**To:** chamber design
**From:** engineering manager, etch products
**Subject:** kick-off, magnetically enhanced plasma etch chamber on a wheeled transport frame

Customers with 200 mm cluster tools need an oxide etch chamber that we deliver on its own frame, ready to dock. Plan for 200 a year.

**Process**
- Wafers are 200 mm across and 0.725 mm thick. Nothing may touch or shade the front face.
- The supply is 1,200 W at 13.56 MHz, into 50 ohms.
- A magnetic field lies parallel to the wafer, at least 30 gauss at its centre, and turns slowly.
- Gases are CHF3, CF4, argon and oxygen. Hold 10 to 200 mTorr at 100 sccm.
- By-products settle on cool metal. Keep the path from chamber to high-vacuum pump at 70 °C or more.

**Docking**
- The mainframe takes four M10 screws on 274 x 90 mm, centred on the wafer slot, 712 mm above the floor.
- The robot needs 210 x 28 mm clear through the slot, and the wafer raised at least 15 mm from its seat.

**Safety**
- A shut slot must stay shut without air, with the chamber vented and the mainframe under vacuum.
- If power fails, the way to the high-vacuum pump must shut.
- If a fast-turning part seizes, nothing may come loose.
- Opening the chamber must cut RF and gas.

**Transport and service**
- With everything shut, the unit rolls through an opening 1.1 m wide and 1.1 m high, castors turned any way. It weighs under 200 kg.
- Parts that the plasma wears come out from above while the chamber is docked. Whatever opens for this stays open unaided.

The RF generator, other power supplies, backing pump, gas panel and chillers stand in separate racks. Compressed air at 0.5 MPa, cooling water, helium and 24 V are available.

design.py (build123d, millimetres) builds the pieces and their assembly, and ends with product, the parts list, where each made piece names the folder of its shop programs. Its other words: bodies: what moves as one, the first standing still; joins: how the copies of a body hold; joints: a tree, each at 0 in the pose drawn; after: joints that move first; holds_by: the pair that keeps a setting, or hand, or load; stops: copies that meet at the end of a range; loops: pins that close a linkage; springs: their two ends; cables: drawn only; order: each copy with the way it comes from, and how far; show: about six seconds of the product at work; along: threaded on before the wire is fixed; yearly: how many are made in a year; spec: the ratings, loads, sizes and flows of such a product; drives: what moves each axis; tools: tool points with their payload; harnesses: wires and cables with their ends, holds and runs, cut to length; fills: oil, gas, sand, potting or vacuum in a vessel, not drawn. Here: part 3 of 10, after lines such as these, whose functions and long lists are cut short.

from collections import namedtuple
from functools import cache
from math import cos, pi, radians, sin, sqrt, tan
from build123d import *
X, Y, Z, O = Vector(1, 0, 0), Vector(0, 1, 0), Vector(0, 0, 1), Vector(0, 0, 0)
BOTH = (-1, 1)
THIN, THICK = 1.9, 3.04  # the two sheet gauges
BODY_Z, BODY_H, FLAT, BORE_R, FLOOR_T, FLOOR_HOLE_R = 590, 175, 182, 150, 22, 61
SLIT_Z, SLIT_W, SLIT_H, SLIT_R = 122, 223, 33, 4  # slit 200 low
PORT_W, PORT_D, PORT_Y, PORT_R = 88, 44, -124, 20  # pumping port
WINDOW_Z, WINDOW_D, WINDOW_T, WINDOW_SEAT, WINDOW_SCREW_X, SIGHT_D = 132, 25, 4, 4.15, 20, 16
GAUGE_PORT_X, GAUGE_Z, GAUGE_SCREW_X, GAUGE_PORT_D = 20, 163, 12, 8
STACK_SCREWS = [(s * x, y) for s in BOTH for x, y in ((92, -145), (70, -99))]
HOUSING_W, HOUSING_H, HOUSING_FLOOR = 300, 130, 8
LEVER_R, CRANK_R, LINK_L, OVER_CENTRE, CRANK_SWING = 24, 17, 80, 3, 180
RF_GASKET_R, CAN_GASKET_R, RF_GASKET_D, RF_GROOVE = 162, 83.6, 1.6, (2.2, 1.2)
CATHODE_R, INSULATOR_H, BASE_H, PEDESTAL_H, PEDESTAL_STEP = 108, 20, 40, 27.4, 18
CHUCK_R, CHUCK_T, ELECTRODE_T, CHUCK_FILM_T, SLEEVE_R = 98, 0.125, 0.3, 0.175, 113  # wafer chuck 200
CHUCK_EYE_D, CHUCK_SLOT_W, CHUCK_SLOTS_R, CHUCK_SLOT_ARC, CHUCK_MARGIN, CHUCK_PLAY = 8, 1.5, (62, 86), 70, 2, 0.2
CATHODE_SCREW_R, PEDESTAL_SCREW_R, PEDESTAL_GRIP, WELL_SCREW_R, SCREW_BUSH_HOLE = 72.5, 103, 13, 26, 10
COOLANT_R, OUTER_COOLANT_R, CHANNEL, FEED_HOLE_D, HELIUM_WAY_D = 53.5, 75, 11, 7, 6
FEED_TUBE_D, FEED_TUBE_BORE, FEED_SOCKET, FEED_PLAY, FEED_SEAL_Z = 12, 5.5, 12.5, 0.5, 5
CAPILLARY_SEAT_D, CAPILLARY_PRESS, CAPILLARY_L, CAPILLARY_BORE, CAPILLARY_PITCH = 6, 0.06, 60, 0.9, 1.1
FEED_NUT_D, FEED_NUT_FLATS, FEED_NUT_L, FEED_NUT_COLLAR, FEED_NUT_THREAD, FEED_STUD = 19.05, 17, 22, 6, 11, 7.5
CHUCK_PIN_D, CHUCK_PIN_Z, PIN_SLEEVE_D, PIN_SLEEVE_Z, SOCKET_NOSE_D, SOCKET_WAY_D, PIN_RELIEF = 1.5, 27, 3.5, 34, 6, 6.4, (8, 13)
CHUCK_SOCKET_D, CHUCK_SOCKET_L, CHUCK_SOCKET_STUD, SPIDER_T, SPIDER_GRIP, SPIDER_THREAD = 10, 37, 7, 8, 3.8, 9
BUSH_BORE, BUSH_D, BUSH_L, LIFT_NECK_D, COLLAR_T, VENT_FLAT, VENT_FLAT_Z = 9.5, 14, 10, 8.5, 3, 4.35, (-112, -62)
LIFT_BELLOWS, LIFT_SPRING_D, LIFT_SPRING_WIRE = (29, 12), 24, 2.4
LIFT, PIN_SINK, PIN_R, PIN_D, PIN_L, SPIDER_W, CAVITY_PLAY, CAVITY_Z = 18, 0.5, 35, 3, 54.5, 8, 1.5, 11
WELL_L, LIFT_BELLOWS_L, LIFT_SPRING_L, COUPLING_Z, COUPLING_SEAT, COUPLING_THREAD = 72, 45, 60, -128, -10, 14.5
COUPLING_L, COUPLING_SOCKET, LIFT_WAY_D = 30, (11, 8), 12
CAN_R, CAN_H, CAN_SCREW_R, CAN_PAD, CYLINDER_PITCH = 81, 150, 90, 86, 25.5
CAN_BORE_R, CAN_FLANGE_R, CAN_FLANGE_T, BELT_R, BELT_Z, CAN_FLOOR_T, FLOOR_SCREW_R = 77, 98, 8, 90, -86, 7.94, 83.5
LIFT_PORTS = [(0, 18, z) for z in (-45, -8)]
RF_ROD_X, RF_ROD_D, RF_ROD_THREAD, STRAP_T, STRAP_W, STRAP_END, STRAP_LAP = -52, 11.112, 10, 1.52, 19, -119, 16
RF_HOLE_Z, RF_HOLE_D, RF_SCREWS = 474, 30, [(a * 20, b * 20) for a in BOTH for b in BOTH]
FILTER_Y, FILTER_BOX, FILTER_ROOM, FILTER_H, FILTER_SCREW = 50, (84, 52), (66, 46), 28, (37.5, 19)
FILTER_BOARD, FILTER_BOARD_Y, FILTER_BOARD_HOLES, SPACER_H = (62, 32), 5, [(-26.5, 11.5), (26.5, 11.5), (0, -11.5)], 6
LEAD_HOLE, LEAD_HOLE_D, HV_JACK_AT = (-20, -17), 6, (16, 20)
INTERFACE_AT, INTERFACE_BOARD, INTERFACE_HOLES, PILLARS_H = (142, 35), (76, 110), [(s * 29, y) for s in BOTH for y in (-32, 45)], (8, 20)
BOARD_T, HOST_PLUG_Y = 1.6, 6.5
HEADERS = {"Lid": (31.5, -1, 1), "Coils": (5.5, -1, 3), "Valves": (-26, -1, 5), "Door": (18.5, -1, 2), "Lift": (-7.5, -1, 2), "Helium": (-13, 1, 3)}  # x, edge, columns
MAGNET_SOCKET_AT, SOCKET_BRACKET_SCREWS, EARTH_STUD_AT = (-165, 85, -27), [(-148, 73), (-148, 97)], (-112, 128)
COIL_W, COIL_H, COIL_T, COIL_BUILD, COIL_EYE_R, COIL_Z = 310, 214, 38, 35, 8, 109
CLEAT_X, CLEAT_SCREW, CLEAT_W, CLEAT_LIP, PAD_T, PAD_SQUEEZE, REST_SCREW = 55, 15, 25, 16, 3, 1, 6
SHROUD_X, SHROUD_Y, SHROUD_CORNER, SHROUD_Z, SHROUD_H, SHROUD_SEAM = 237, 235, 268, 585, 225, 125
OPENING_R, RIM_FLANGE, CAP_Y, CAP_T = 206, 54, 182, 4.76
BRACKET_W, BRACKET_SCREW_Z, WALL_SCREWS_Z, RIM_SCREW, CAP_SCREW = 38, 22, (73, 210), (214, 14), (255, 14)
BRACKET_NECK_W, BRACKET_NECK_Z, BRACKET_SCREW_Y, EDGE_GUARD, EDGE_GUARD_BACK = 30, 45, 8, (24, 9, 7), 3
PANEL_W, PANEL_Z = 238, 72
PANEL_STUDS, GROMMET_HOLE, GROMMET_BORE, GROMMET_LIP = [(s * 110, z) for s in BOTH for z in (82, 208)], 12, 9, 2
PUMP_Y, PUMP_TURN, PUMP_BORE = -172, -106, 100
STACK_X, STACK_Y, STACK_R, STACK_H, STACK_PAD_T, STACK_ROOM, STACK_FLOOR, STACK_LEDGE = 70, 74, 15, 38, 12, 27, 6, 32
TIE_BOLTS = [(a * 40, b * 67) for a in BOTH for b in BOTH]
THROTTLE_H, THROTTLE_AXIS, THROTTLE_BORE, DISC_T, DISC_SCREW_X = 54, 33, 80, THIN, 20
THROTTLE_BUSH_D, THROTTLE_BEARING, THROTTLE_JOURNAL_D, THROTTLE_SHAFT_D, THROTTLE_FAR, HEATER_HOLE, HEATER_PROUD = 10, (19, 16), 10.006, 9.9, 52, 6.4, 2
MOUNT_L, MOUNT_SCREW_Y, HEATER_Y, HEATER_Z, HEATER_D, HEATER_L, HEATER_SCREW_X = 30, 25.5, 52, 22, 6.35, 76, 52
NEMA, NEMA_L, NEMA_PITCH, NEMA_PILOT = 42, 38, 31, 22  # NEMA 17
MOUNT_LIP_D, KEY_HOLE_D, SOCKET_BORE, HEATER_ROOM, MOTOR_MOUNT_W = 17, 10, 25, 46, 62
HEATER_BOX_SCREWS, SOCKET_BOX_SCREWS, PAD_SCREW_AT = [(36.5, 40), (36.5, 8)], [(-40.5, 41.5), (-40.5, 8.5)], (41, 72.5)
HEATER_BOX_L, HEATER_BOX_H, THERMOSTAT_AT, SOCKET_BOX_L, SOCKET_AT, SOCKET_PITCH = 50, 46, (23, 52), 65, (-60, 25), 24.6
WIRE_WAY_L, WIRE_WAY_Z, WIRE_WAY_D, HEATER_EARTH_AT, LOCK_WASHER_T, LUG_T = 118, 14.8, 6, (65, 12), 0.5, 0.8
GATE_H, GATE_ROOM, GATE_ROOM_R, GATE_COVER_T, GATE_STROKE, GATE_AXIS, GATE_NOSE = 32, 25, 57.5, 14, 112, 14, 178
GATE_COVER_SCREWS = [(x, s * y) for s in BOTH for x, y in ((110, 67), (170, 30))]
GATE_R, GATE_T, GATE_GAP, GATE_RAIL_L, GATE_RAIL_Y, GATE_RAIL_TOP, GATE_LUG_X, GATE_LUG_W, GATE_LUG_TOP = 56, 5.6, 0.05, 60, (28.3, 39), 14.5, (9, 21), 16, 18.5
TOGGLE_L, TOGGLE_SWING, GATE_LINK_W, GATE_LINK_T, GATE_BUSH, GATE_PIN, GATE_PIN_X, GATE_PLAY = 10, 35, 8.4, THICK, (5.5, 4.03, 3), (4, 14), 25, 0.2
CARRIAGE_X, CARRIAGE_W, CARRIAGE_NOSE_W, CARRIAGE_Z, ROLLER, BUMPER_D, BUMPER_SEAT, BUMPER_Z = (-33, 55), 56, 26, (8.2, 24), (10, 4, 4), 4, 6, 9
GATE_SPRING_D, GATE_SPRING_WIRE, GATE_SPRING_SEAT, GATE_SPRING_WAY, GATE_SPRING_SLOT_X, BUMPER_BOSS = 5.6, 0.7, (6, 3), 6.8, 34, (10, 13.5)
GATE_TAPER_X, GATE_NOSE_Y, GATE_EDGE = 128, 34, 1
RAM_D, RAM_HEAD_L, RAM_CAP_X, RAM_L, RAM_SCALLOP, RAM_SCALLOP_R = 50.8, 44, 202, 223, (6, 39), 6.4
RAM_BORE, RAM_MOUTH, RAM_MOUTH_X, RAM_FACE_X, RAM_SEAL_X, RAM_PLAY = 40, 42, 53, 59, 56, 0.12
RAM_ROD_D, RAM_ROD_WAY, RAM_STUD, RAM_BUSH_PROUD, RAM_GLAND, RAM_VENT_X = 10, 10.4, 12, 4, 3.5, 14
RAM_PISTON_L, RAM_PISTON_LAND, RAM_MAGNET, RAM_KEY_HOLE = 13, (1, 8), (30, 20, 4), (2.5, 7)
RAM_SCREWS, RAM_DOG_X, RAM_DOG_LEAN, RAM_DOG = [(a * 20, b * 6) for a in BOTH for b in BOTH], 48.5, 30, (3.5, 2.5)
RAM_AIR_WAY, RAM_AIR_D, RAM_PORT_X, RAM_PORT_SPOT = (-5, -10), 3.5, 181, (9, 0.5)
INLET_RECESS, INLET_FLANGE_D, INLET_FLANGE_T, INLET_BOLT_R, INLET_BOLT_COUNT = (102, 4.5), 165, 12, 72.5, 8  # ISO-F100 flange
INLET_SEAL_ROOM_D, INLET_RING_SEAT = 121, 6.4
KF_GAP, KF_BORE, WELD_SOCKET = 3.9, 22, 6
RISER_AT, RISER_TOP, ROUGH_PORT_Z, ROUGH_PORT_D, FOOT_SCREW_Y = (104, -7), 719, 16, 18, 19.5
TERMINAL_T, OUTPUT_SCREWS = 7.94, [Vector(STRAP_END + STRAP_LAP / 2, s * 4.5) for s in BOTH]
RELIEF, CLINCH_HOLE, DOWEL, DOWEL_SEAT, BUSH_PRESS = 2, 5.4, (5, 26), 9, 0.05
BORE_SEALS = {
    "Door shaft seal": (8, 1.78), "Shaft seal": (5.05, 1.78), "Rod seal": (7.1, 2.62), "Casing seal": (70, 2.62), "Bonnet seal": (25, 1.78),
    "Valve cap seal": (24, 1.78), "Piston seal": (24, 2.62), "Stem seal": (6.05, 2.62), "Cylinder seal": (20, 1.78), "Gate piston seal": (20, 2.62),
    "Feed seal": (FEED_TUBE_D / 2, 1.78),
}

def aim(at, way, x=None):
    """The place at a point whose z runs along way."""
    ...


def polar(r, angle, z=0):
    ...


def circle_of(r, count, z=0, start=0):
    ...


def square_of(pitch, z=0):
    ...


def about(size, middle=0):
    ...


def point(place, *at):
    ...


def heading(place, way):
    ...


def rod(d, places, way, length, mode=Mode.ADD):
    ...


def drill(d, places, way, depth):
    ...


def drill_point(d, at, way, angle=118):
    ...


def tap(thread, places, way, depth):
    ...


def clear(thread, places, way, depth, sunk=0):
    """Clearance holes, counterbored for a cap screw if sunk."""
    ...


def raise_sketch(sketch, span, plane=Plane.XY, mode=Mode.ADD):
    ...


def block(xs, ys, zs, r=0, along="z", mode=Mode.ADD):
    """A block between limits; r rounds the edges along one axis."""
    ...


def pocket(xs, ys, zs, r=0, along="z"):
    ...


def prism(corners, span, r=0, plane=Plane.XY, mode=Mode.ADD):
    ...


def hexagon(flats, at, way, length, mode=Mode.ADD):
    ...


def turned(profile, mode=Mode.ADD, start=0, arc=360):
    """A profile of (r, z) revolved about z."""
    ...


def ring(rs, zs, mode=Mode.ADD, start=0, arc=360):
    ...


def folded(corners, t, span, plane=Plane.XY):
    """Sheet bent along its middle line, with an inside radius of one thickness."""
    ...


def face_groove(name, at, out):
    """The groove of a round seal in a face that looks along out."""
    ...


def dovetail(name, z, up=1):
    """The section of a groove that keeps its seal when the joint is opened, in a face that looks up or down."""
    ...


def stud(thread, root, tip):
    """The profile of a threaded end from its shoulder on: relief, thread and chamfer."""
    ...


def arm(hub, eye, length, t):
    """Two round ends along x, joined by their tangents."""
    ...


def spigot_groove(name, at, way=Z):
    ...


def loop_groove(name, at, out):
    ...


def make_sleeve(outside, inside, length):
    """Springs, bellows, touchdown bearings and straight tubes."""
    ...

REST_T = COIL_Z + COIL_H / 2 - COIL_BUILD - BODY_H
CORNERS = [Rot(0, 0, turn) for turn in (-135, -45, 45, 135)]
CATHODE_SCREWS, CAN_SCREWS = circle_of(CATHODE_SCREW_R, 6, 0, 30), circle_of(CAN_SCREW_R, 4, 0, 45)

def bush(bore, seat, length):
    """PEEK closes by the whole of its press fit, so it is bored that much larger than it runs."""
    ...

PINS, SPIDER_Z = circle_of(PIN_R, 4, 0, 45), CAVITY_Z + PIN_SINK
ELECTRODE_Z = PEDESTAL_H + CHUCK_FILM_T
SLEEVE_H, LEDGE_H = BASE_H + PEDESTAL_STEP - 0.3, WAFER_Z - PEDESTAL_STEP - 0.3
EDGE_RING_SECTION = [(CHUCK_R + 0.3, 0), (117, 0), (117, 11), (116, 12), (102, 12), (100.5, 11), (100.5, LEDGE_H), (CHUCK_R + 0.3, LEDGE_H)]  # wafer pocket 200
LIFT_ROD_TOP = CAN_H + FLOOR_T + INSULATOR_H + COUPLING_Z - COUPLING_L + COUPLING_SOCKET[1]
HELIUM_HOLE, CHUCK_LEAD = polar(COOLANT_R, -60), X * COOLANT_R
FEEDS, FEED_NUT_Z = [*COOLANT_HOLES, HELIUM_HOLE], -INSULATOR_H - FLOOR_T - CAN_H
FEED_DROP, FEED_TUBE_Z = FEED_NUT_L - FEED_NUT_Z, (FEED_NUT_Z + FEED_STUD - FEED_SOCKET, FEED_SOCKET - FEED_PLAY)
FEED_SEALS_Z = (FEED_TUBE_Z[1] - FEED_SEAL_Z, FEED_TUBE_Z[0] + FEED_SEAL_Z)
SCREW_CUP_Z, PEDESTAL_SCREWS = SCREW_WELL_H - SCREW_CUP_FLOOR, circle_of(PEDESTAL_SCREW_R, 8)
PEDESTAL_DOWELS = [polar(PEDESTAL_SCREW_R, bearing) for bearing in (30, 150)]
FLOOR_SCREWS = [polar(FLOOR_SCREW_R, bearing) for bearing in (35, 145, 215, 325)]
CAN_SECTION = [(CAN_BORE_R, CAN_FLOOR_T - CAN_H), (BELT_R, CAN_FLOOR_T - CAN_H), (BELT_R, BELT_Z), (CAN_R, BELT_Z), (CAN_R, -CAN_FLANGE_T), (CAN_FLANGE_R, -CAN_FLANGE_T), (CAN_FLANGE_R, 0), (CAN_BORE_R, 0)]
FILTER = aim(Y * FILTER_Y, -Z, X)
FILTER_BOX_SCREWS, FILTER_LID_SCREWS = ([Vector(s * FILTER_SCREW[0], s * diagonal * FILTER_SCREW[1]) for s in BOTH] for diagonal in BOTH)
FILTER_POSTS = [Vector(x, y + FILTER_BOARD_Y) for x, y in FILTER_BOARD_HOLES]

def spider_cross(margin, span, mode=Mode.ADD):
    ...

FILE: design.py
@cache
def make_pedestal():
    """Dry, and lifted out with its chuck from above: its screws lie under the edge ring. The helium in the joint carries its heat to the base.

    The dowels take it 17 above its seat, before the lift pins reach their close holes (14) and the chuck's pin (13) and its sleeve (6) their socket.
    """
    with BuildPart() as pedestal:
        turned([(0, 0), (CATHODE_R, 0), (CATHODE_R, PEDESTAL_STEP), (CHUCK_R, PEDESTAL_STEP), (CHUCK_R, PEDESTAL_H), (0, PEDESTAL_H)])
        drill(PIN_D + 0.3, PINS, Z, PEDESTAL_H)
        drill(PIN_RELIEF[0], PINS, Z, PIN_RELIEF[1])
        for at in PINS:
            drill_point(PIN_RELIEF[0], at + Z * PIN_RELIEF[1], Z)
        drill(HELIUM_WAY_D, [O], Z, PEDESTAL_H)
        drill(PIN_SLEEVE_D, [CHUCK_LEAD], Z, PEDESTAL_H)
        drill(DOWEL[0] + 0.1, PEDESTAL_DOWELS, Z, PEDESTAL_STEP)
        clear(4, [at + Z * PEDESTAL_STEP for at in PEDESTAL_SCREWS], -Z, PEDESTAL_STEP, PEDESTAL_STEP - PEDESTAL_GRIP)
    return pedestal.part


def chuck_holes(t):
    drill(PIN_D + 0.3, PINS, Z, t)
    drill(CHUCK_EYE_D, [O], Z, t)


def helium_slots(margin, t, mode):
    """Four spokes through the pins' holes, each with two arcs; margin widens them all round."""
    width = CHUCK_SLOT_W + 2 * margin
    with BuildSketch() as slots:
        with BuildLine(mode=Mode.PRIVATE):
            arcs = [CenterArc((0, 0), r, turn - CHUCK_SLOT_ARC / 2, CHUCK_SLOT_ARC) for r in CHUCK_SLOTS_R for turn in range(45, 360, 90)]
        for arc in arcs:
            SlotArc(arc, width)
        for turn in (45, 135):
            Rectangle(2 * CHUCK_SLOTS_R[1], width, rotation=turn)
        Circle(CHUCK_EYE_D / 2 + margin)
        with Locations(*PINS):
            Circle((PIN_D + 0.3) / 2 + margin)
    raise_sketch(slots.sketch, (0, t), mode=mode)


@cache
def make_chuck():
    """The upper film, whose slots spread the helium; 1000 V across it hold the wafer with 25 Torr, three times the helium's 8."""
    with BuildPart() as chuck:
        rod(2 * CHUCK_R, [O], Z, CHUCK_T)
        helium_slots(0, CHUCK_T, Mode.SUBTRACT)
    return chuck.part


@cache
def make_chuck_electrode():
    """Lies between the two films, clear of the edge and the slots."""
    with BuildPart() as electrode:
        rod(2 * (CHUCK_R - CHUCK_MARGIN - CHUCK_PLAY), [O], Z, ELECTRODE_T)
        helium_slots(CHUCK_MARGIN + CHUCK_PLAY, ELECTRODE_T, Mode.SUBTRACT)
        drill(CHUCK_PIN_D + 0.1, [CHUCK_LEAD], Z, ELECTRODE_T)
    return electrode.part


def make_chuck_rim():
    """Keeps the plasma from the electrode's edge."""
    return make_sleeve(2 * CHUCK_R, 2 * (CHUCK_R - CHUCK_MARGIN), ELECTRODE_T)


@cache
def make_chuck_inlay():
    """Fills the electrode's opening, and is the floor of the helium's slots."""
    with BuildPart() as inlay:
        helium_slots(CHUCK_MARGIN, ELECTRODE_T, Mode.ADD)
        chuck_holes(ELECTRODE_T)
    return inlay.part


@cache
def make_chuck_film():
    """Insulates the electrode from the pedestal."""
    with BuildPart() as film:
        rod(2 * CHUCK_R, [O], Z, CHUCK_FILM_T)
        chuck_holes(CHUCK_FILM_T)
        drill(CHUCK_PIN_D + 0.1, [CHUCK_LEAD], Z, CHUCK_FILM_T)
    return film.part


def make_pin_sleeve():
    return make_sleeve(PIN_SLEEVE_D - 0.1, CHUCK_PIN_D + 0.1, BASE_H + PEDESTAL_H - PIN_SLEEVE_Z)


@cache
def make_chuck_pin():
    """Soldered into the electrode."""
    with BuildPart() as pin:
        rod(CHUCK_PIN_D, [Z * CHUCK_PIN_Z], Z, BASE_H + ELECTRODE_Z + ELECTRODE_T - CHUCK_PIN_Z)
    return pin.part


@cache
def make_chuck_socket():
    """Its nose reaches up through the base. The chuck's pin plugs into its sprung contact as the pedestal is lowered; the sleeve stays clear in its mouth."""
    mouth, floor = PIN_SLEEVE_D + 0.7, PIN_SLEEVE_Z - 0.5
    with BuildPart() as socket:
        rod(8, [O], Z, CHUCK_SOCKET_STUD)
        rod(SOCKET_NOSE_D, [O], Z, BASE_H - 0.3)
        rod(CHUCK_SOCKET_D, [O], -Z, CHUCK_SOCKET_L)
        drill(mouth, [Z * floor], Z, BASE_H)
        drill_point(mouth, Z * floor, -Z, 90)
        drill(CHUCK_PIN_D, [Z * (CHUCK_PIN_Z - 1)], Z, BASE_H)
        for s in BOTH:
            pocket(about(2, s * CHUCK_SOCKET_D / 2), about(CHUCK_SOCKET_D), (-CHUCK_SOCKET_L, 12 - CHUCK_SOCKET_L))
    return socket.part


@cache
def make_cathode_sleeve():
    with BuildPart() as sleeve:
        ring((CATHODE_R + 0.3, SLEEVE_R), (0, SLEEVE_H))
    return sleeve.part


@cache
def make_edge_ring():
    with BuildPart() as edge:
        turned(EDGE_RING_SECTION)
    return edge.part


@cache
def make_wafer():
    with BuildPart() as wafer:
        rod(200, [O], Z, 0.725)
        prism([(0, -99), (-2, -101), (2, -101)], (0, 1), mode=Mode.SUBTRACT)
    return wafer.part


@cache
def make_lift_pin():
    with BuildPart() as pin:
        rod(PIN_D, [O], Z, PIN_L)
        chamfer(pin.edges().filter_by(GeomType.CIRCLE), 0.4)
    return pin.part


@cache
def make_lift_spider():
    """Floats on the shaft's end until the pins have found their holes; a key through the chuck's eye then tightens its screw."""
    with BuildPart() as spider:
        spider_cross(0, (0, SPIDER_T))
        drill(5, [O], Z, SPIDER_GRIP)
        drill(9, [Z * SPIDER_GRIP], Z, SPIDER_T)
        drill(PIN_D + 0.1, [at + Z * 2 for at in PINS], Z, 6)
        drill(1.5, PINS, Z, 2)
    return spider.part


@cache
def make_lift_shaft():
    """The flat lets the bellows breathe past the bushes."""
    r, top, low, seat = (BUSH_BORE - 0.05) / 2, LIFT_NECK_D / 2 - 0.02, COUPLING_Z + 5, -LIFT - COLLAR_T
    with BuildPart() as shaft:
        turned([(0, low - 12), *stud(8, low, low - 12)[::-1], (r, low), (r, seat), (top, seat), (top, SPIDER_Z), (0, SPIDER_Z)])
        tap(4, [Z * SPIDER_Z], -Z, SPIDER_THREAD)
        pocket((VENT_FLAT, r), about(BUSH_BORE), VENT_FLAT_Z)
    return shaft.part


def make_lift_collar():
    """The bellows' end plate; it meets the cathode base at the top of the stroke."""
    return make_sleeve(LIFT_BELLOWS[0], LIFT_NECK_D, COLLAR_T)


@cache
def make_bush():
    return bush(BUSH_BORE, BUSH_D, BUSH_L)

@cache
def make_lift_well():
    with BuildPart() as well:
        turned([(15.5, 0), (15.5, -WELL_L), (18, -WELL_L), (18, -6), (31, -6), (31, 0)])
        clear(4, circle_of(WELL_SCREW_R, 4, 0, 45), -Z, 6)
    return well.part


@cache
def make_lift_guide():
    """z = 0 is the end of the well."""
    with BuildPart() as guide:
        turned([(BUSH_D / 2, -15), (BUSH_D / 2 + 0.4, -16), (9, -16), (9, -6), (18, -6), (18, 0), (15.45, 0), (15.45, 6), (5.5, 6), (5.5, 4), (BUSH_D / 2, 4)])
    return guide.part


def make_lift_bellows():
    """Stiff enough to stand straight with room air inside and vacuum round it."""
    return make_sleeve(*LIFT_BELLOWS, LIFT_BELLOWS_L)


def make_lift_spring():
    """Holds the pins down against the bellows and the air in it."""
    return make_sleeve(LIFT_SPRING_D, LIFT_SPRING_D - 2 * LIFT_SPRING_WIRE, LIFT_SPRING_L)


@cache
def make_lift_coupling():
    """Keeps the RF from the cylinder, and seats the spring. The rod only pushes in its socket, so nothing twists the bellows or the pins."""
    with BuildPart() as coupling:
        turned([(0, -COUPLING_L), (13, -COUPLING_L), (13, COUPLING_SEAT), (9, COUPLING_SEAT), (9, 5), (0, 5)])
        tap(8, [Z * 5], -Z, COUPLING_THREAD)
        drill(COUPLING_SOCKET[0], [Z * -COUPLING_L], Z, COUPLING_SOCKET[1])
    return coupling.part


@cache
def make_lift_cylinder():
    with BuildPart() as case:
        block(about(36), about(36), (-52, 0), 4)
        drill(20, [Z * -40], Z, 28)
        drill(10.1, [O], -Z, 12)
        clear(5, square_of(CYLINDER_PITCH), -Z, 52)
        tap(5, LIFT_PORTS, -Y, 5)
    return case.part


@cache
def make_lift_piston():
    top = LIFT_ROD_TOP
    with BuildPart() as piston:
        turned([(0, -39), (9.95, -39), (9.95, -31), (5, -31), (5, top), (0, top)])
    return piston.part


@cache
def make_bottom_housing():
    """The RF match sits on the flat of its belt; the flats in front clear the pump stack and the pump's flange."""
    rf, low = RF_HOLE_Z - BODY_Z, CAN_FLOOR_T - CAN_H
    with BuildPart() as can:
        turned(CAN_SECTION)
        ring(about(RF_GROOVE[0], CAN_GASKET_R), (-RF_GROOVE[1], 0), Mode.SUBTRACT)
        pocket((-BELT_R, -CAN_PAD), about(2 * BELT_R), (low, BELT_Z))
        pocket(about(2 * CAN_FLANGE_R), (-CAN_FLANGE_R, -CAN_PAD), (low, 0))
        clear(5, CAN_SCREWS, -Z, CAN_FLANGE_T)
        tap(4, [at + Z * low for at in FLOOR_SCREWS], Z, 11)
        drill(RF_HOLE_D, [(-CAN_PAD, 0, rf)], X, 15)
        tap(5, [(-CAN_PAD, y, rf + z) for y, z in RF_SCREWS], X, 18)
    return can.part


@cache
def make_housing_floor():
    with BuildPart() as floor:
        rod(2 * BELT_R, [O], Z, CAN_FLOOR_T)
        pocket((-BELT_R, 0.5 - CAN_PAD), about(2 * BELT_R), (0, CAN_FLOOR_T))
        pocket(about(2 * BELT_R), (-BELT_R, 0.5 - CAN_PAD), (0, CAN_FLOOR_T))
        drill(14, [O], Z, CAN_FLOOR_T)
        tap(16, FEEDS, Z, CAN_FLOOR_T)
        drill(LEAD_HOLE_D, [point(FILTER, *LEAD_HOLE)], Z, CAN_FLOOR_T)
        clear(4, FLOOR_SCREWS, Z, CAN_FLOOR_T)
        tap(5, square_of(CYLINDER_PITCH), Z, CAN_FLOOR_T)
        tap(3, [point(FILTER, at) for at in FILTER_BOX_SCREWS + FILTER_POSTS], Z, CAN_FLOOR_T)
    return floor.part


@cache
def make_filter_box():
    with BuildPart() as box:
        block(*map(about, FILTER_BOX), (0, FILTER_H), 4)
        pocket(*map(about, FILTER_ROOM), (0, FILTER_H), 5)
        clear(3, [at + Z * FILTER_H for at in FILTER_BOX_SCREWS], -Z, FILTER_H, 4)
        tap(3, [at + Z * FILTER_H for at in FILTER_LID_SCREWS], -Z, 9)
        tap(10, [(HV_JACK_AT[0], -FILTER_BOX[1] / 2, HV_JACK_AT[1])], Y, 5)
    return box.part


@cache
def make_filter_lid():
    with BuildPart() as lid:
        block(*map(about, FILTER_BOX), (0, THIN), 4)
        clear(3, FILTER_LID_SCREWS, Z, THIN)
    return lid.part


def bare_board(size, holes, pegs=()):
    with BuildPart() as board:
        block(*map(about, size), (0, BOARD_T))
        drill(3.2, [(x, y, 0) for x, y in holes], Z, BOARD_T)
        if pegs:
            drill(3, [(x, y, 0) for x, y in pegs], Z, BOARD_T)
    return board.part


@cache
def make_filter_board():
    """Passes 1000 V to the chuck, and keeps its RF from the supply."""
    return bare_board(FILTER_BOARD, FILTER_BOARD_HOLES)


@cache
def make_hv_jack():
    with BuildPart() as jack:
        turned([(0, -4), (5, -4), (5, 0), (4.8, 0), (4.8, 22), (4.1, 22), (4.1, 8), (0.7, 8), (0.7, 13), (0, 13)])  # SHV jack
        hexagon(13, O, Z, 3)
    return jack.part


@cache
def make_feed_tube():
    """Brings coolant or helium to the live cathode. It floats on its two seals between base and nut, and carries no load."""
    r, bore, seat, (low, top) = FEED_TUBE_D / 2 - 0.06, FEED_TUBE_BORE / 2, CAPILLARY_SEAT_D / 2, FEED_TUBE_Z
    with BuildPart() as tube:
        turned([(bore, low), (r - 0.5, low), (r, low + 1), (r, top - 1), (r - 0.5, top), (seat, top), (seat, top - CAPILLARY_L), (bore, top - CAPILLARY_L)])
        for z in FEED_SEALS_Z:
            spigot_groove("Feed seal", Z * z)
    return tube.part


@cache
def make_helium_capillary():
    """Fills the helium's tube from the live base to below the earthed floor; at 8 Torr its bores are too narrow for a glow.

    Through them and the line, the 75 cm3 behind the wafer fall from 8 Torr to the 0.12 at which it lies still in 6 s, while the chuck drains.
    """
    with BuildPart() as capillary:
        rod(CAPILLARY_SEAT_D + CAPILLARY_PRESS, [O], -Z, CAPILLARY_L)
        chamfer(capillary.edges().sort_by(Axis.Z)[0], 0.3)
        drill(CAPILLARY_BORE, [O, *circle_of(CAPILLARY_PITCH, 6), *circle_of(2 * CAPILLARY_PITCH, 12)], -Z, CAPILLARY_L)
    return capillary.part


@cache
def make_feed_nut():
    """Screwed into the housing's floor, which so takes the pull of the hose and the spanner."""
    bore, socket, floor = FEED_HOLE_D / 2, FEED_TUBE_D / 2, FEED_SOCKET - FEED_STUD
    with BuildPart() as nut:
        turned([(socket, -FEED_STUD), *stud(16, 0, -FEED_STUD)[::-1], (FEED_NUT_D / 2, 0), (FEED_NUT_D / 2, FEED_NUT_L), (bore, FEED_NUT_L), (bore, floor), (socket, floor)])
        tap(10, [Z * FEED_NUT_L], -Z, FEED_NUT_THREAD)
        for s in BOTH:
            pocket(about(4, s * (FEED_NUT_FLATS / 2 + 2)), about(FEED_NUT_D), (FEED_NUT_COLLAR, FEED_NUT_L))
    return nut.part


@cache
def make_quick_coupling():
    with BuildPart() as coupling:
        turned([(0, -9), (5, -9), (5, 0), (6, 0), (6, 18), (5, 19), (5, 22), (6, 23), (6, 30), (5, 32), (0, 32)])
        hexagon(14, O, Z, 9)
        drill(6, [Z * -9], Z, 41)
    return coupling.part


@cache
def make_rf_rod():
    low = RF_HOLE_Z + STRAP_T - BODY_Z - FLOOR_T - INSULATOR_H
    with BuildPart() as feed:
        turned([(0, low), (RF_ROD_D / 2, low), (RF_ROD_D / 2, 0), *stud(8, 0, 12), (0, 12)])
        tap(5, [Z * low], Z, RF_ROD_THREAD)
    return feed.part


@cache
def make_rf_strap():
    """Stays on the rod when the match is changed: two screws under the match's cover free it."""
    with BuildPart() as strap:
        block((STRAP_END, RF_ROD_X + 9), about(STRAP_W), (0, STRAP_T), 3)
        clear(5, [X * RF_ROD_X], Z, STRAP_T)
        clear(4, OUTPUT_SCREWS, Z, STRAP_T)
    return strap.part


# Magnet coils and shroud

CLEAT_H = COIL_T + PAD_T - PAD_SQUEEZE
CLEAT_TOP = CLEAT_H + 3.5
CLEAT_SECTION = [(-CLEAT_SCREW - 8, 0), (0, 0), (0, CLEAT_H), (CLEAT_LIP, CLEAT_H), (CLEAT_LIP, CLEAT_TOP), (-CLEAT_SCREW - 8, CLEAT_TOP)]


@cache
def make_magnet_coil():
    """220 turns of flat wire 2 x 2.5, 0.68 ohm; at 12 A peak a pair gives 38 G over the wafer. It is impregnated and coated with epoxy.

    Warm, it makes 58 W and rises 46 K in still air; with the field on for 60 s of a wafer's 100, 28 K.
    """
    with BuildPart() as coil:
        with BuildSketch():
            RectangleRounded(COIL_W, COIL_H, COIL_EYE_R + COIL_BUILD)
            RectangleRounded(COIL_W - 2 * COIL_BUILD, COIL_H - 2 * COIL_BUILD, COIL_EYE_R, mode=Mode.SUBTRACT)
        extrude(amount=COIL_T)
    return coil.part


@cache
def make_coil_cleat():
    with BuildPart() as cleat:
        prism(CLEAT_SECTION, about(CLEAT_W), plane=Plane.YZ)
        clear(5, [(0, -CLEAT_SCREW, CLEAT_TOP)], -Z, CLEAT_TOP, CLEAT_TOP - 12)
    return cleat.part


@cache
def make_coil_rest():
    """Lies on the snout and carries the rear coil's top bar, which its lip keeps on the wall."""
    with BuildPart() as rest:
        block(about(CLEAT_W), (-REST_T, 0), (-2 * REST_SCREW, CLEAT_TOP))
        block(about(CLEAT_W), (0, CLEAT_LIP), (CLEAT_H, CLEAT_TOP))
        clear(5, [Z * -REST_SCREW], -Y, REST_T)
    return rest.part


@cache
def make_cleat_pad():
    """Silicone sponge, squeezed by twice what the winding may stray."""
    with BuildPart() as pad:
        block(about(CLEAT_W), (1, CLEAT_LIP), (0, PAD_T), 2)
    return pad.part


@cache
def make_coil_thermostat():
    """Its leads leave toward -y."""
    with BuildPart() as switch:
        block(about(8), about(20), (0, 4), 1.5)
    return switch.part


WALL_H = SHROUD_H - THICK
RIM_SCREWS = [point(CORNERS[0], RIM_SCREW[0], -RIM_SCREW[1]), point(CORNERS[1], *RIM_SCREW)]
CAP_SCREWS = [point(CORNERS[2], *CAP_SCREW), point(CORNERS[3], CAP_SCREW[0], -CAP_SCREW[1])]


def shroud_wall(side, seam, corners):
    """The front (side -1) or back (1) of the shroud, from seam to seam."""
    x, y, both = SHROUD_X - THIN / 2, SHROUD_Y - THIN / 2, (SHROUD_CORNER - THIN / 2) * sqrt(2)
    half = [(x, seam), (x, side * (both - x)), (both - y, side * y)]
    folded(half + [(-a, b) for a, b in half[::-1]], THIN, (0, WALL_H))
    for s in BOTH:
        pocket(about(10, s * SHROUD_X), about(2 * (both - x)), (WALL_H - 3.5, WALL_H))  # room for the rim's bends
    for corner, s in zip(corners, BOTH):
        with Locations(corner):
            pocket(about(20, SHROUD_CORNER), about(20, s * 67), (WALL_H - 3.5, WALL_H))
    with Locations(*corners):
        clear(4, [(SHROUD_CORNER, 0, z) for z in WALL_SCREWS_Z], -X, THIN)


@cache
def make_shroud_front():
    with BuildPart() as front:
        shroud_wall(-1, SHROUD_SEAM, CORNERS[:2])
        pocket(about(190), about(10, -SHROUD_Y), (92, 200), 6, "y")
        drill(GROMMET_HOLE, [(x, -SHROUD_Y, z) for x, z in PANEL_STUDS], Y, THIN)
    return front.part


@cache
def make_shroud_back():
    with BuildPart() as back:
        shroud_wall(1, SHROUD_SEAM + 0.5, CORNERS[2:])
        top = BODY_Z + SLIT_Z + HOUSING_H / 2 + 2 - SHROUD_Z
        pocket(about(HOUSING_W - 20), about(20, SHROUD_Y), (0, top))
        for corner, s in zip(CORNERS[2:], (1, -1)):
            with Locations(corner):
                pocket(about(20, SHROUD_CORNER), about(30, s * 62), (0, top))
    return back.part


def rim_plate(x, t):
    """The shroud's outline out to x, with its opening."""
    both = SHROUD_CORNER * sqrt(2)
    half = [(both - SHROUD_Y, -SHROUD_Y), (x, x - both), (x, both - x), (both - SHROUD_Y, SHROUD_Y)]
    prism(half + [(-a, b) for a, b in half[::-1]], (0, t))
    drill(2 * OPENING_R, [O], Z, t)


@cache
def make_shroud_rim():
    x = SHROUD_X + 0.3 + THICK / 2
    with BuildPart() as rim:
        folded([(-x, THICK - RIM_FLANGE), (-x, THICK / 2), (x, THICK / 2), (x, THICK - RIM_FLANGE)], THICK, about(282), Plane.XZ)
        rim_plate(x - 1.5 * THICK - 2, THICK)
        drill(30, [polar(OPENING_R - 9, bearing) for bearing in (-130, -50)], Z, THICK)
        clear(4, RIM_SCREWS + CAP_SCREWS, Z, THICK)
    return rim.part


@cache
def make_shroud_cap():
    with BuildPart() as cap:
        rim_plate(SHROUD_X, CAP_T)
        pocket(about(2 * SHROUD_X), (-SHROUD_Y, CAP_Y), (0, CAP_T))
        pocket(about(210), (CAP_Y, CAP_Y + 4), (0, CAP_T))
        clear(4, CAP_SCREWS, Z, CAP_T)
    return cap.part


@cache
def make_front_panel():
    window, gauge = BODY_Z + WINDOW_Z - SHROUD_Z, BODY_Z + GAUGE_Z - SHROUD_Z
    with BuildPart() as panel:
        block(about(PANEL_W), (-THIN, 0), (PANEL_Z, SHROUD_H), 2, "y")
        pocket(about(58), (-THIN, 0), about(48, window - 4), 2, "y")
        pocket((GAUGE_PORT_X - 6, GAUGE_PORT_X + 13), (-THIN, 0), (window - 12, gauge + 7), 5, "y")
    return panel.part


@cache
def make_panel_stud():
    """Welded to the back of the panel; its head snaps through a grommet."""
    r, shank = GROMMET_BORE / 2, THIN + 2 * GROMMET_LIP
    with BuildPart() as peg:
        turned([(0, 0), (r, 0), (r, shank), (r + 0.5, shank + 0.5), (r + 0.5, shank + 1.3), (r - 0.7, shank + 2.8), (0, shank + 2.8)])
    return peg.part


@cache
def make_shroud_bracket():
    """Its neck passes 4 clear of the coil on each side."""
    inner, outer, top = FLAT + THICK / 2, SHROUD_CORNER - THIN - THICK / 2, WALL_H - THICK / 2
    with BuildPart() as bracket:
        folded([(inner, 11), (inner, BRACKET_NECK_Z), (outer, BRACKET_NECK_Z), (outer, top), (OPENING_R + 2, top)], THICK, about(BRACKET_W), Plane.XZ)
        for s in BOTH:
            pocket((FLAT, SHROUD_CORNER), sorted((s * BRACKET_NECK_W / 2, s * BRACKET_W)), (0, BRACKET_NECK_Z + 16), 2, "x")
        clear(5, [(FLAT, s * BRACKET_SCREW_Y, BRACKET_SCREW_Z) for s in BOTH], X, THICK)
        drill(CLINCH_HOLE, [(outer - THICK / 2, 0, z) for z in WALL_SCREWS_Z], X, THICK)
        drill(CLINCH_HOLE, [(x, s * y, WALL_H) for x, y in (RIM_SCREW, CAP_SCREW) for s in BOTH], -Z, THICK)
    return bracket.part


EDGE_GUARDS = [corner * aim(((FLAT + COIL_W / 2) / sqrt(2), s * BRACKET_NECK_W / 2, BRACKET_NECK_Z), Z, X * s) for corner in CORNERS for s in BOTH]


@cache
def make_edge_guard():
    """Sits on the edge of a bracket's neck, at y = 0, and stops the coil sideways."""
    length, width, high = EDGE_GUARD
    with BuildPart() as guard:
        block(about(length), (EDGE_GUARD_BACK - width, EDGE_GUARD_BACK), about(high), 1.5, "x")
        pocket(about(length), (-width, 0), about(THICK))
    return guard.part


# Interface board, magnet socket and earth


@cache
def make_interface_board():
    """Interlock relay, lamps, and the ways from the host's plug to valves and switches."""
    right, edge = (size / 2 for size in INTERFACE_BOARD)
    locks = [(right - 4.95, HOST_PLUG_Y + s * 23.55) for s in BOTH]  # D-sub 25
    pegs = [(x + peg, side * (edge - 4.6)) for x, side, columns in HEADERS.values() for peg in (about(7.7) if columns == 5 else [0])]  # Micro-Fit
    return bare_board(INTERFACE_BOARD, INTERFACE_HOLES + locks, pegs)


@cache
def make_pillar(height):
    with BuildPart() as pillar:
        hexagon(5.5, O, Z, height)
        rod(3, [O], -Z, 6)
        tap(3, [Z * height], -Z, 7)
    return pillar.part


@cache
def make_interface_cover():
    """A pan with notches for the plugs; z = 0 is the inside of its floor."""
    (x, y), rim, half = (size / 2 + 2 + THIN / 2 for size in INTERFACE_BOARD), 1 - sum(PILLARS_H) - BOARD_T, THIN / 2
    with BuildPart() as cover:
        folded([(-x, rim), (-x, half), (x, half), (x, rim)], THIN, about(2 * y - 4 * THIN), Plane.XZ)
        folded([(-y, -9), (-y, half), (y, half), (y, -9)], THIN, about(2 * x - 4 * THIN), Plane.YZ)
        pocket(about(10, x), about(58, HOST_PLUG_Y), (rim, -6))
        clear(3, [(x, y, 0) for x, y in INTERFACE_HOLES], Z, THIN)
    return cover.part


@cache
def make_socket_bracket():
    x, y, z = MAGNET_SOCKET_AT
    with BuildPart() as bracket:
        folded([(x + THICK / 2, z - 18), (x + THICK / 2, -THICK / 2), (x + 25, -THICK / 2)], THICK, about(40, -y), Plane.XZ)
        clear(4, [(x, y, 0) for x, y in SOCKET_BRACKET_SCREWS], -Z, THICK)
        with Locations(aim(MAGNET_SOCKET_AT, X, Y)):
            drill(23, [O], Z, THICK)
            tap(3, square_of(SOCKET_PITCH), Z, THICK)
    return bracket.part


@cache
def make_earth_stud():
    with BuildPart() as earth:
        rod(5, [Z * -8], Z, 23)
        hexagon(10, O, Z, 5)
    return earth.part


@cache
def make_earth_nut():
    with BuildPart() as nut:
        hexagon(8, O, Z, 4.7)
        tap(5, [O], Z, 4.7)
    return nut.part


# Pump stack, throttle and gate valve

STACK_Z = BODY_Z - STACK_H
THROTTLE_Z = STACK_Z - THROTTLE_H
GATE_Z = THROTTLE_Z - GATE_H
INLET_Z = GATE_Z - GATE_COVER_T
PUMP = Pos(0, PUMP_Y) * Rot(0, 0, PUMP_TURN)
INLET_BOLTS = circle_of(INLET_BOLT_R, INLET_BOLT_COUNT, 0, 180 / INLET_BOLT_COUNT)
# The gate hangs on four links under a carriage. It travels 1.8 above its seat until its bumper meets the body; the carriage runs on, on its
# rollers under the roof, and the links press the gate straight down and pass their dead centre, where it stays shut without air.
# Pins and axles run dry in PTFE-lined bushes, at 21 MPa; with a friction of 0.2 the seal's 1000 N take 230 N to shut, of the reservoir's 350.
GATE_AXLE_Z = GATE_ROOM - ROLLER[0] / 2
GATE_LINK_WAY = Vector(-sin(radians(OVER_CENTRE)), 0, cos(radians(OVER_CENTRE)))
GATE_PINS = [Vector(s * GATE_PIN_X, 0, GATE_AXLE_Z - TOGGLE_L * GATE_LINK_WAY.Z) for s in BOTH]
GATE_AXLES = [pin + GATE_LINK_WAY * TOGGLE_L for pin in GATE_PINS]
GATE_OVERRUN = TOGGLE_L * (sin(radians(TOGGLE_SWING)) - GATE_LINK_WAY.X)
GATE_LINK_SWING, GATE_FREE = TOGGLE_SWING + OVER_CENTRE, round(GATE_OVERRUN) + 1
GATE_LINK_Y = GATE_RAIL_Y[1] + GATE_PLAY
ROLLER_Y = GATE_LINK_Y + GATE_LINK_T + GATE_PLAY
GATE_SPRING_X = (GATE_LUG_X[1] - GATE_SPRING_SEAT[1], CARRIAGE_X[1] - RAM_STUD)
RAM_BUSH_D, RAM_FLOOR_X, RAM_ROD_X, PILOT_X = 2 * BORE_SEALS["Rod seal"][0], RAM_FACE_X + RAM_PISTON_L + GATE_STROKE, CARRIAGE_X[1] - GATE_NOSE, sum(RAM_SCALLOP) / 2
RAM_GLANDS_X = (BUSH_L - RAM_BUSH_PROUD + RAM_GLAND, RAM_FACE_X - BUSH_L - RAM_GLAND)  # the floors behind the vacuum's and the air's rod seal
RAM_DOG_WAYS = [heading(Rot(-RAM_DOG_LEAN, 0, 0), Y * s) for s in BOTH]
RAM_PORT = Vector(RAM_PORT_X, 0, RAM_PORT_SPOT[1] - RAM_D / 2)


@cache
def make_pump_stack():
    """Leads from the port in the chamber's floor forward to the pump's axis."""
    pad = STACK_H - STACK_PAD_T
    with BuildPart() as stack:
        for width, span in ((116, (0, pad)), (202, (pad, STACK_H))):
            with BuildSketch() as outline:
                RectangleRounded(2 * STACK_X, 2 * STACK_Y, STACK_R)
                with Locations(PUMP.inverse() * Pos(0, PORT_Y)):
                    RectangleRounded(width, 68, 8)
                offset(amount=10)
                offset(amount=-10)
            raise_sketch(outline.sketch, span)
        with Locations(PUMP.inverse()):
            pocket(about(220), (-280, 2 - FLAT), (STACK_LEDGE, STACK_H))
            pocket(about(PORT_W), about(PORT_D, PORT_Y), (STACK_FLOOR, STACK_H), PORT_R)
            loop_groove("Port seal", (0, PORT_Y, STACK_H), Z)
            clear(6, [(x, y, pad) for x, y in STACK_SCREWS], Z, STACK_PAD_T)
        drill(PUMP_BORE, [O], Z, STACK_ROOM)
        drill(ROUGH_PORT_D, [(STACK_X, RISER_AT[1], ROUGH_PORT_Z)], -X, 30)
        tap(4, [(STACK_X, RISER_AT[1] + s * FOOT_SCREW_Y, ROUGH_PORT_Z) for s in BOTH], -X, 13)
        tap(6, [(x, y, 0) for x, y in TIE_BOLTS], Z, 20)
    return stack.part


@cache
def make_throttle_body():
    front = Vector(STACK_X, 0, THROTTLE_AXIS)
    with BuildPart() as body:
        block(about(2 * STACK_X), about(2 * STACK_Y), (0, THROTTLE_H), STACK_R)
        block((0, STACK_X), about(2 * STACK_Y), (0, THROTTLE_H))  # flat under the earth lug and both terminal boxes
        drill(THROTTLE_BORE, [O], Z, THROTTLE_H)
        face_groove("Throttle seal", O, -Z)
        face_groove("Throttle seal", Z * THROTTLE_H, Z)
        drill(2 * BORE_SEALS["Shaft seal"][0], [front], -X, STACK_X)
        drill(THROTTLE_BUSH_D, [front], -X, STACK_X + THROTTLE_FAR)
        for d, depth in zip(THROTTLE_BEARING, (5, 6)):
            drill(d, [front], -X, depth)
        tap(4, [front + Y * s * MOUNT_SCREW_Y for s in BOTH], -X, 11)
        tap(3, [(STACK_X, y, z) for y, z in HEATER_BOX_SCREWS + SOCKET_BOX_SCREWS], -X, 9)
        drill(HEATER_HOLE, [(STACK_X, s * HEATER_Y, HEATER_Z) for s in BOTH], -X, HEATER_L - HEATER_PROUD)
        pocket((STACK_X - WIRE_WAY_D, STACK_X), about(WIRE_WAY_L), about(5.6, WIRE_WAY_Z), 2.5, "x")
        tap(4, [(STACK_X, *HEATER_EARTH_AT)], -X, 11)
        for s in BOTH:
            tap(5, [(HEATER_SCREW_X, s * HEATER_Y, HEATER_Z)], Y * s, STACK_Y)
        clear(6, [(x, y, 0) for x, y in TIE_BOLTS], Z, THROTTLE_H)
    return body.part


@cache
def make_throttle_shaft():
    r, journal = THROTTLE_SHAFT_D / 2, THROTTLE_JOURNAL_D / 2
    with BuildPart() as shaft:
        with Locations(aim(O, X)):
            turned([(0, 1 - THROTTLE_FAR), (2.975, 1 - THROTTLE_FAR), (2.975, -41.8), (r, -41.8), (r, STACK_X - 5), (journal, STACK_X - 5), (journal, STACK_X + 1),
                    (3, STACK_X + 1), (3, STACK_X + 12), (0, STACK_X + 12)])
        spigot_groove("Shaft seal", X * 55, X)
        pocket(about(THROTTLE_BORE), about(12), (-DISC_T / 2, 6))
        tap(3, [X * s * DISC_SCREW_X for s in BOTH], -Z, 6)
    return shaft.part


@cache
def make_throttle_disc():
    with BuildPart() as disc:
        Cylinder(THROTTLE_BORE / 2 - 0.3, DISC_T)
        clear(3, [(s * DISC_SCREW_X, 0, -DISC_T / 2) for s in BOTH], Z, DISC_T)
    return disc.part


@cache
def make_throttle_bush():
    return bush(6, THROTTLE_BUSH_D, BUSH_L)


@cache
def make_motor_mount():
    """z runs from the throttle body to the motor. With the two boxes it covers the groove of the heaters' wires."""
    with BuildPart() as mount:
        block(about(MOTOR_MOUNT_W), about(NEMA), (0, MOUNT_L))
        drill(MOUNT_LIP_D, [O], Z, 2)
        drill(NEMA_PILOT + 0.1, [Z * 2], Z, MOUNT_L)
        drill(KEY_HOLE_D, [(0, NEMA / 2, 14)], -Y, 12)
        clear(3, square_of(NEMA_PITCH), Z, MOUNT_L, MOUNT_L - 6)
        clear(4, [(s * MOUNT_SCREW_Y, 0, MOUNT_L) for s in BOTH], -Z, MOUNT_L, 8)
    return mount.part


@cache
def make_stepper():
    """Its face is z = 0, and its shaft points up."""
    with BuildPart() as case:
        block(about(NEMA), about(NEMA), (-NEMA_L, 0))
        chamfer(case.edges().filter_by(Axis.Z), 4)
        rod(NEMA_PILOT, [O], Z, 2)
        drill(5.1, [Z * 2], -Z, 36)
        drill(24.4, [Z * -8], -Z, 20)
        tap(3, square_of(NEMA_PITCH), -Z, 5)
    return case.part


@cache
def make_stepper_rotor():
    with BuildPart() as rotor:
        rod(5, [Z * -33], Z, 50)
        rod(24, [Z * -8.2], -Z, 19.6)
    return rotor.part


@cache
def make_shaft_coupling():
    """The motor's end is z = 0."""
    with BuildPart() as coupling:
        turned([(2.5, 0), (8, 0), (8, 22), (3, 22), (3, 12.5), (2.5, 12.5)])
    return coupling.part


@cache
def make_heat_sink():
    with BuildPart() as sink:
        block((0, 4), about(62), about(60))
        for k in range(-4, 5):
            block((4, 16), about(2, 7.5 * k), about(60))
    return sink.part

@cache
def make_heater_box():
    with BuildPart() as box:
        block((0, HEATER_BOX_L), (MOTOR_MOUNT_W / 2 + 0.2, 78), (1, HEATER_BOX_H), 2, "x")
        pocket((0, HEATER_ROOM), (42, STACK_Y - 1.5), (5, HEATER_BOX_H - 4.5), 7, "x")
        clear(3, [(HEATER_BOX_L, y, z) for y, z in HEATER_BOX_SCREWS], -X, HEATER_BOX_L, HEATER_BOX_L - 24)
        tap(4, [(*THERMOSTAT_AT, HEATER_BOX_H)], -Z, 5)
        tap(3, [(*PAD_SCREW_AT, HEATER_BOX_H)], -Z, 6)
    return box.part


@cache
def make_heater_box_pad():
    with BuildPart() as pad:
        block((1, HEATER_BOX_L - 3), (34, 77), (0, 1.5), 2)
        clear(4, [(*THERMOSTAT_AT, 0)], Z, 1.5)
        clear(3, [(*PAD_SCREW_AT, 0)], Z, 1.5)
    return pad.part


@cache
def make_thermostat():
    with BuildPart() as thermostat:
        turned([(0, -7), (2, -7), (2, 0), (9, 0), (9, 4), (8, 5), (2, 5), (2, 7), (0, 7)])
    return thermostat.part


@cache
def make_socket_box():
    face = aim((SOCKET_BOX_L, *SOCKET_AT), X, Y)
    with BuildPart() as box:
        block((0, SOCKET_BOX_L), (-82, -MOTOR_MOUNT_W / 2 - 0.2), (4, 46), 3, "x")
        drill(SOCKET_BORE, [face.position], -X, SOCKET_BOX_L)
        tap(3, [point(face, at) for at in square_of(SOCKET_PITCH)], -X, 8)
        clear(3, [(SOCKET_BOX_L, y, z) for y, z in SOCKET_BOX_SCREWS], -X, SOCKET_BOX_L, SOCKET_BOX_L - 24)
    return box.part


@cache
def make_flange_socket(mouth, pins, key):
    """The mains and the magnets' socket differ in mouth, pins and key, so that neither takes the other's plug."""
    r = mouth / 2
    with BuildPart() as socket:
        block(about(31), about(31), (0, 2), 3)
        turned([(0, -10), (11, -10), (11, 0), (r + 2, 0), (r + 2, 9), (r, 9), (r, 3), (0, 3)])
        rod(1.6, circle_of(r / 2, pins, 3), Z, 5)
        rod(3, [polar(r, key, 3)], Z, 6)
        clear(3, square_of(SOCKET_PITCH), Z, 2)
    return socket.part


def gate_outline(span, rear=STACK_X):
    half = [(-rear, -STACK_Y), (GATE_TAPER_X, -STACK_Y), (GATE_NOSE, -GATE_NOSE_Y)]
    prism(half + [(x, -y) for x, y in half[::-1]], span, STACK_R)


@cache
def make_gate_body():
    nose = Vector(GATE_NOSE, 0, GATE_AXIS)
    with BuildPart() as body:
        gate_outline((0, GATE_H))
        chamfer(body.faces().sort_by(Axis.Z)[-1].edges(), GATE_EDGE)
        with BuildSketch():
            with Locations((GATE_STROKE / 2, 0)):
                SlotCenterToCenter(GATE_STROKE, 2 * GATE_ROOM_R)
        extrude(amount=GATE_ROOM, mode=Mode.SUBTRACT)
        drill(THROTTLE_BORE, [O], Z, GATE_H)
        drill(RAM_ROD_WAY, [nose], -X, 12)
        drill(RAM_BUSH_D + 0.2, [nose], -X, RAM_BUSH_PROUD + 0.1)
        tap(4, [nose + Vector(0, y, z) for y, z in RAM_SCREWS], -X, 9)
        clear(6, [(x, y, 0) for x, y in TIE_BOLTS], Z, GATE_H)
        tap(4, [(x, y, 0) for x, y in GATE_COVER_SCREWS], Z, 13)
    return body.part


@cache
def make_gate_cover():
    """Its top is the gate's seat; below, the ISO100 ring is sunk, so that the pump's flange is bolted metal to metal."""
    under = -GATE_COVER_T
    with BuildPart() as cover:
        gate_outline((under, 0), STACK_Y)
        drill(PUMP_BORE, [O], -Z, GATE_COVER_T)
        drill(INLET_RECESS[0], [Z * under], Z, INLET_RING_SEAT)
        drill(INLET_SEAL_ROOM_D, [Z * under], Z, KF_GAP)
        loop_groove("Gate cover seal", X * GATE_STROKE / 2, Z)
        clear(6, [(x, y, under) for x, y in TIE_BOLTS], Z, GATE_COVER_T, 6.5)
        clear(4, [(x, y, under) for x, y in GATE_COVER_SCREWS], Z, GATE_COVER_T, 4.5)
        tap(8, [at + Z * under for at in INLET_BOLTS], Z, 12)
    return cover.part


@cache
def make_gate():
    """Two rails take the links, the lug takes the spring, and the boss the bumper."""
    back = GATE_GAP + GATE_T
    with BuildPart() as gate:
        rod(2 * GATE_R, [Z * GATE_GAP], Z, GATE_T)
        for s in BOTH:
            block(about(GATE_RAIL_L), sorted(s * y for y in GATE_RAIL_Y), (back, GATE_RAIL_TOP))
        block(GATE_LUG_X, about(GATE_LUG_W), (back, GATE_LUG_TOP))
        block((1 - GATE_R, 1 - GATE_R + BUMPER_BOSS[0]), about(BUMPER_BOSS[0]), (back, BUMPER_BOSS[1]))
        turned(dovetail("Gate seal", GATE_GAP, -1), Mode.SUBTRACT)
        for s in BOTH:
            drill(GATE_PIN[0], [pin + Y * s * GATE_RAIL_Y[0] for pin in GATE_PINS], Y * s, GATE_PIN[1])
        drill(GATE_SPRING_SEAT[0], [(GATE_LUG_X[1], 0, GATE_AXIS)], -X, GATE_SPRING_SEAT[1])
        drill(BUMPER_D, [(1 - GATE_R, 0, BUMPER_Z)], X, BUMPER_BOSS[0])
    return gate.part


@cache
def make_gate_bumper():
    r, proud = BUMPER_D / 2 + 0.02, GATE_ROOM_R - GATE_R + 1
    with BuildPart() as bumper:
        turned([(0, -BUMPER_SEAT), (r - 0.4, -BUMPER_SEAT), (r, 0.6 - BUMPER_SEAT), (r, 0), (3, 0), (3, proud - 1), (1, proud), (0, proud)])
    return bumper.part


@cache
def make_gate_carriage():
    """The ends of its window meet the gate's lug, and so end the links' swing."""
    (rear, nose), side, tip = CARRIAGE_X, CARRIAGE_W / 2, CARRIAGE_NOSE_W / 2
    with BuildPart() as carriage:
        prism([(rear, -side), (-rear, -side), (nose, -tip), (nose, tip), (-rear, side), (rear, side)], CARRIAGE_Z, 3)
        pocket((GATE_LUG_X[0] - GATE_OVERRUN, GATE_LUG_X[1]), about(GATE_LUG_W + 8), CARRIAGE_Z, 3.3)
        pocket((GATE_LUG_X[0], GATE_SPRING_SLOT_X), about(GATE_SPRING_WAY + 0.2), CARRIAGE_Z, 3.3)
        drill(GATE_SPRING_WAY, [(nose, 0, GATE_AXIS)], -X, nose - GATE_LUG_X[1])
        tap(8, [(nose, 0, GATE_AXIS)], -X, RAM_STUD + 3)
        drill(GATE_PIN[0] + 0.5, [axle - Y * side for axle in GATE_AXLES], Y, CARRIAGE_W)
        for s in BOTH:
            drill(GATE_BUSH[0], [axle + Y * s * side for axle in GATE_AXLES], Y * -s, GATE_BUSH[2] + 1)
            for axle in GATE_AXLES:
                drill_point(GATE_BUSH[0], axle + Y * s * (side - GATE_BUSH[2] - 1), Y * -s)
        pocket((rear - 5, -GATE_PIN_X + 10), about(GATE_LUG_W + 8), CARRIAGE_Z, 4)
    return carriage.part


@cache
def make_gate_link():
    with BuildPart() as link:
        arm(GATE_LINK_W / 2, GATE_LINK_W / 2, TOGGLE_L, GATE_LINK_T)
        drill(GATE_BUSH[0], [O, X * TOGGLE_L], Z, GATE_LINK_T)
    return link.part
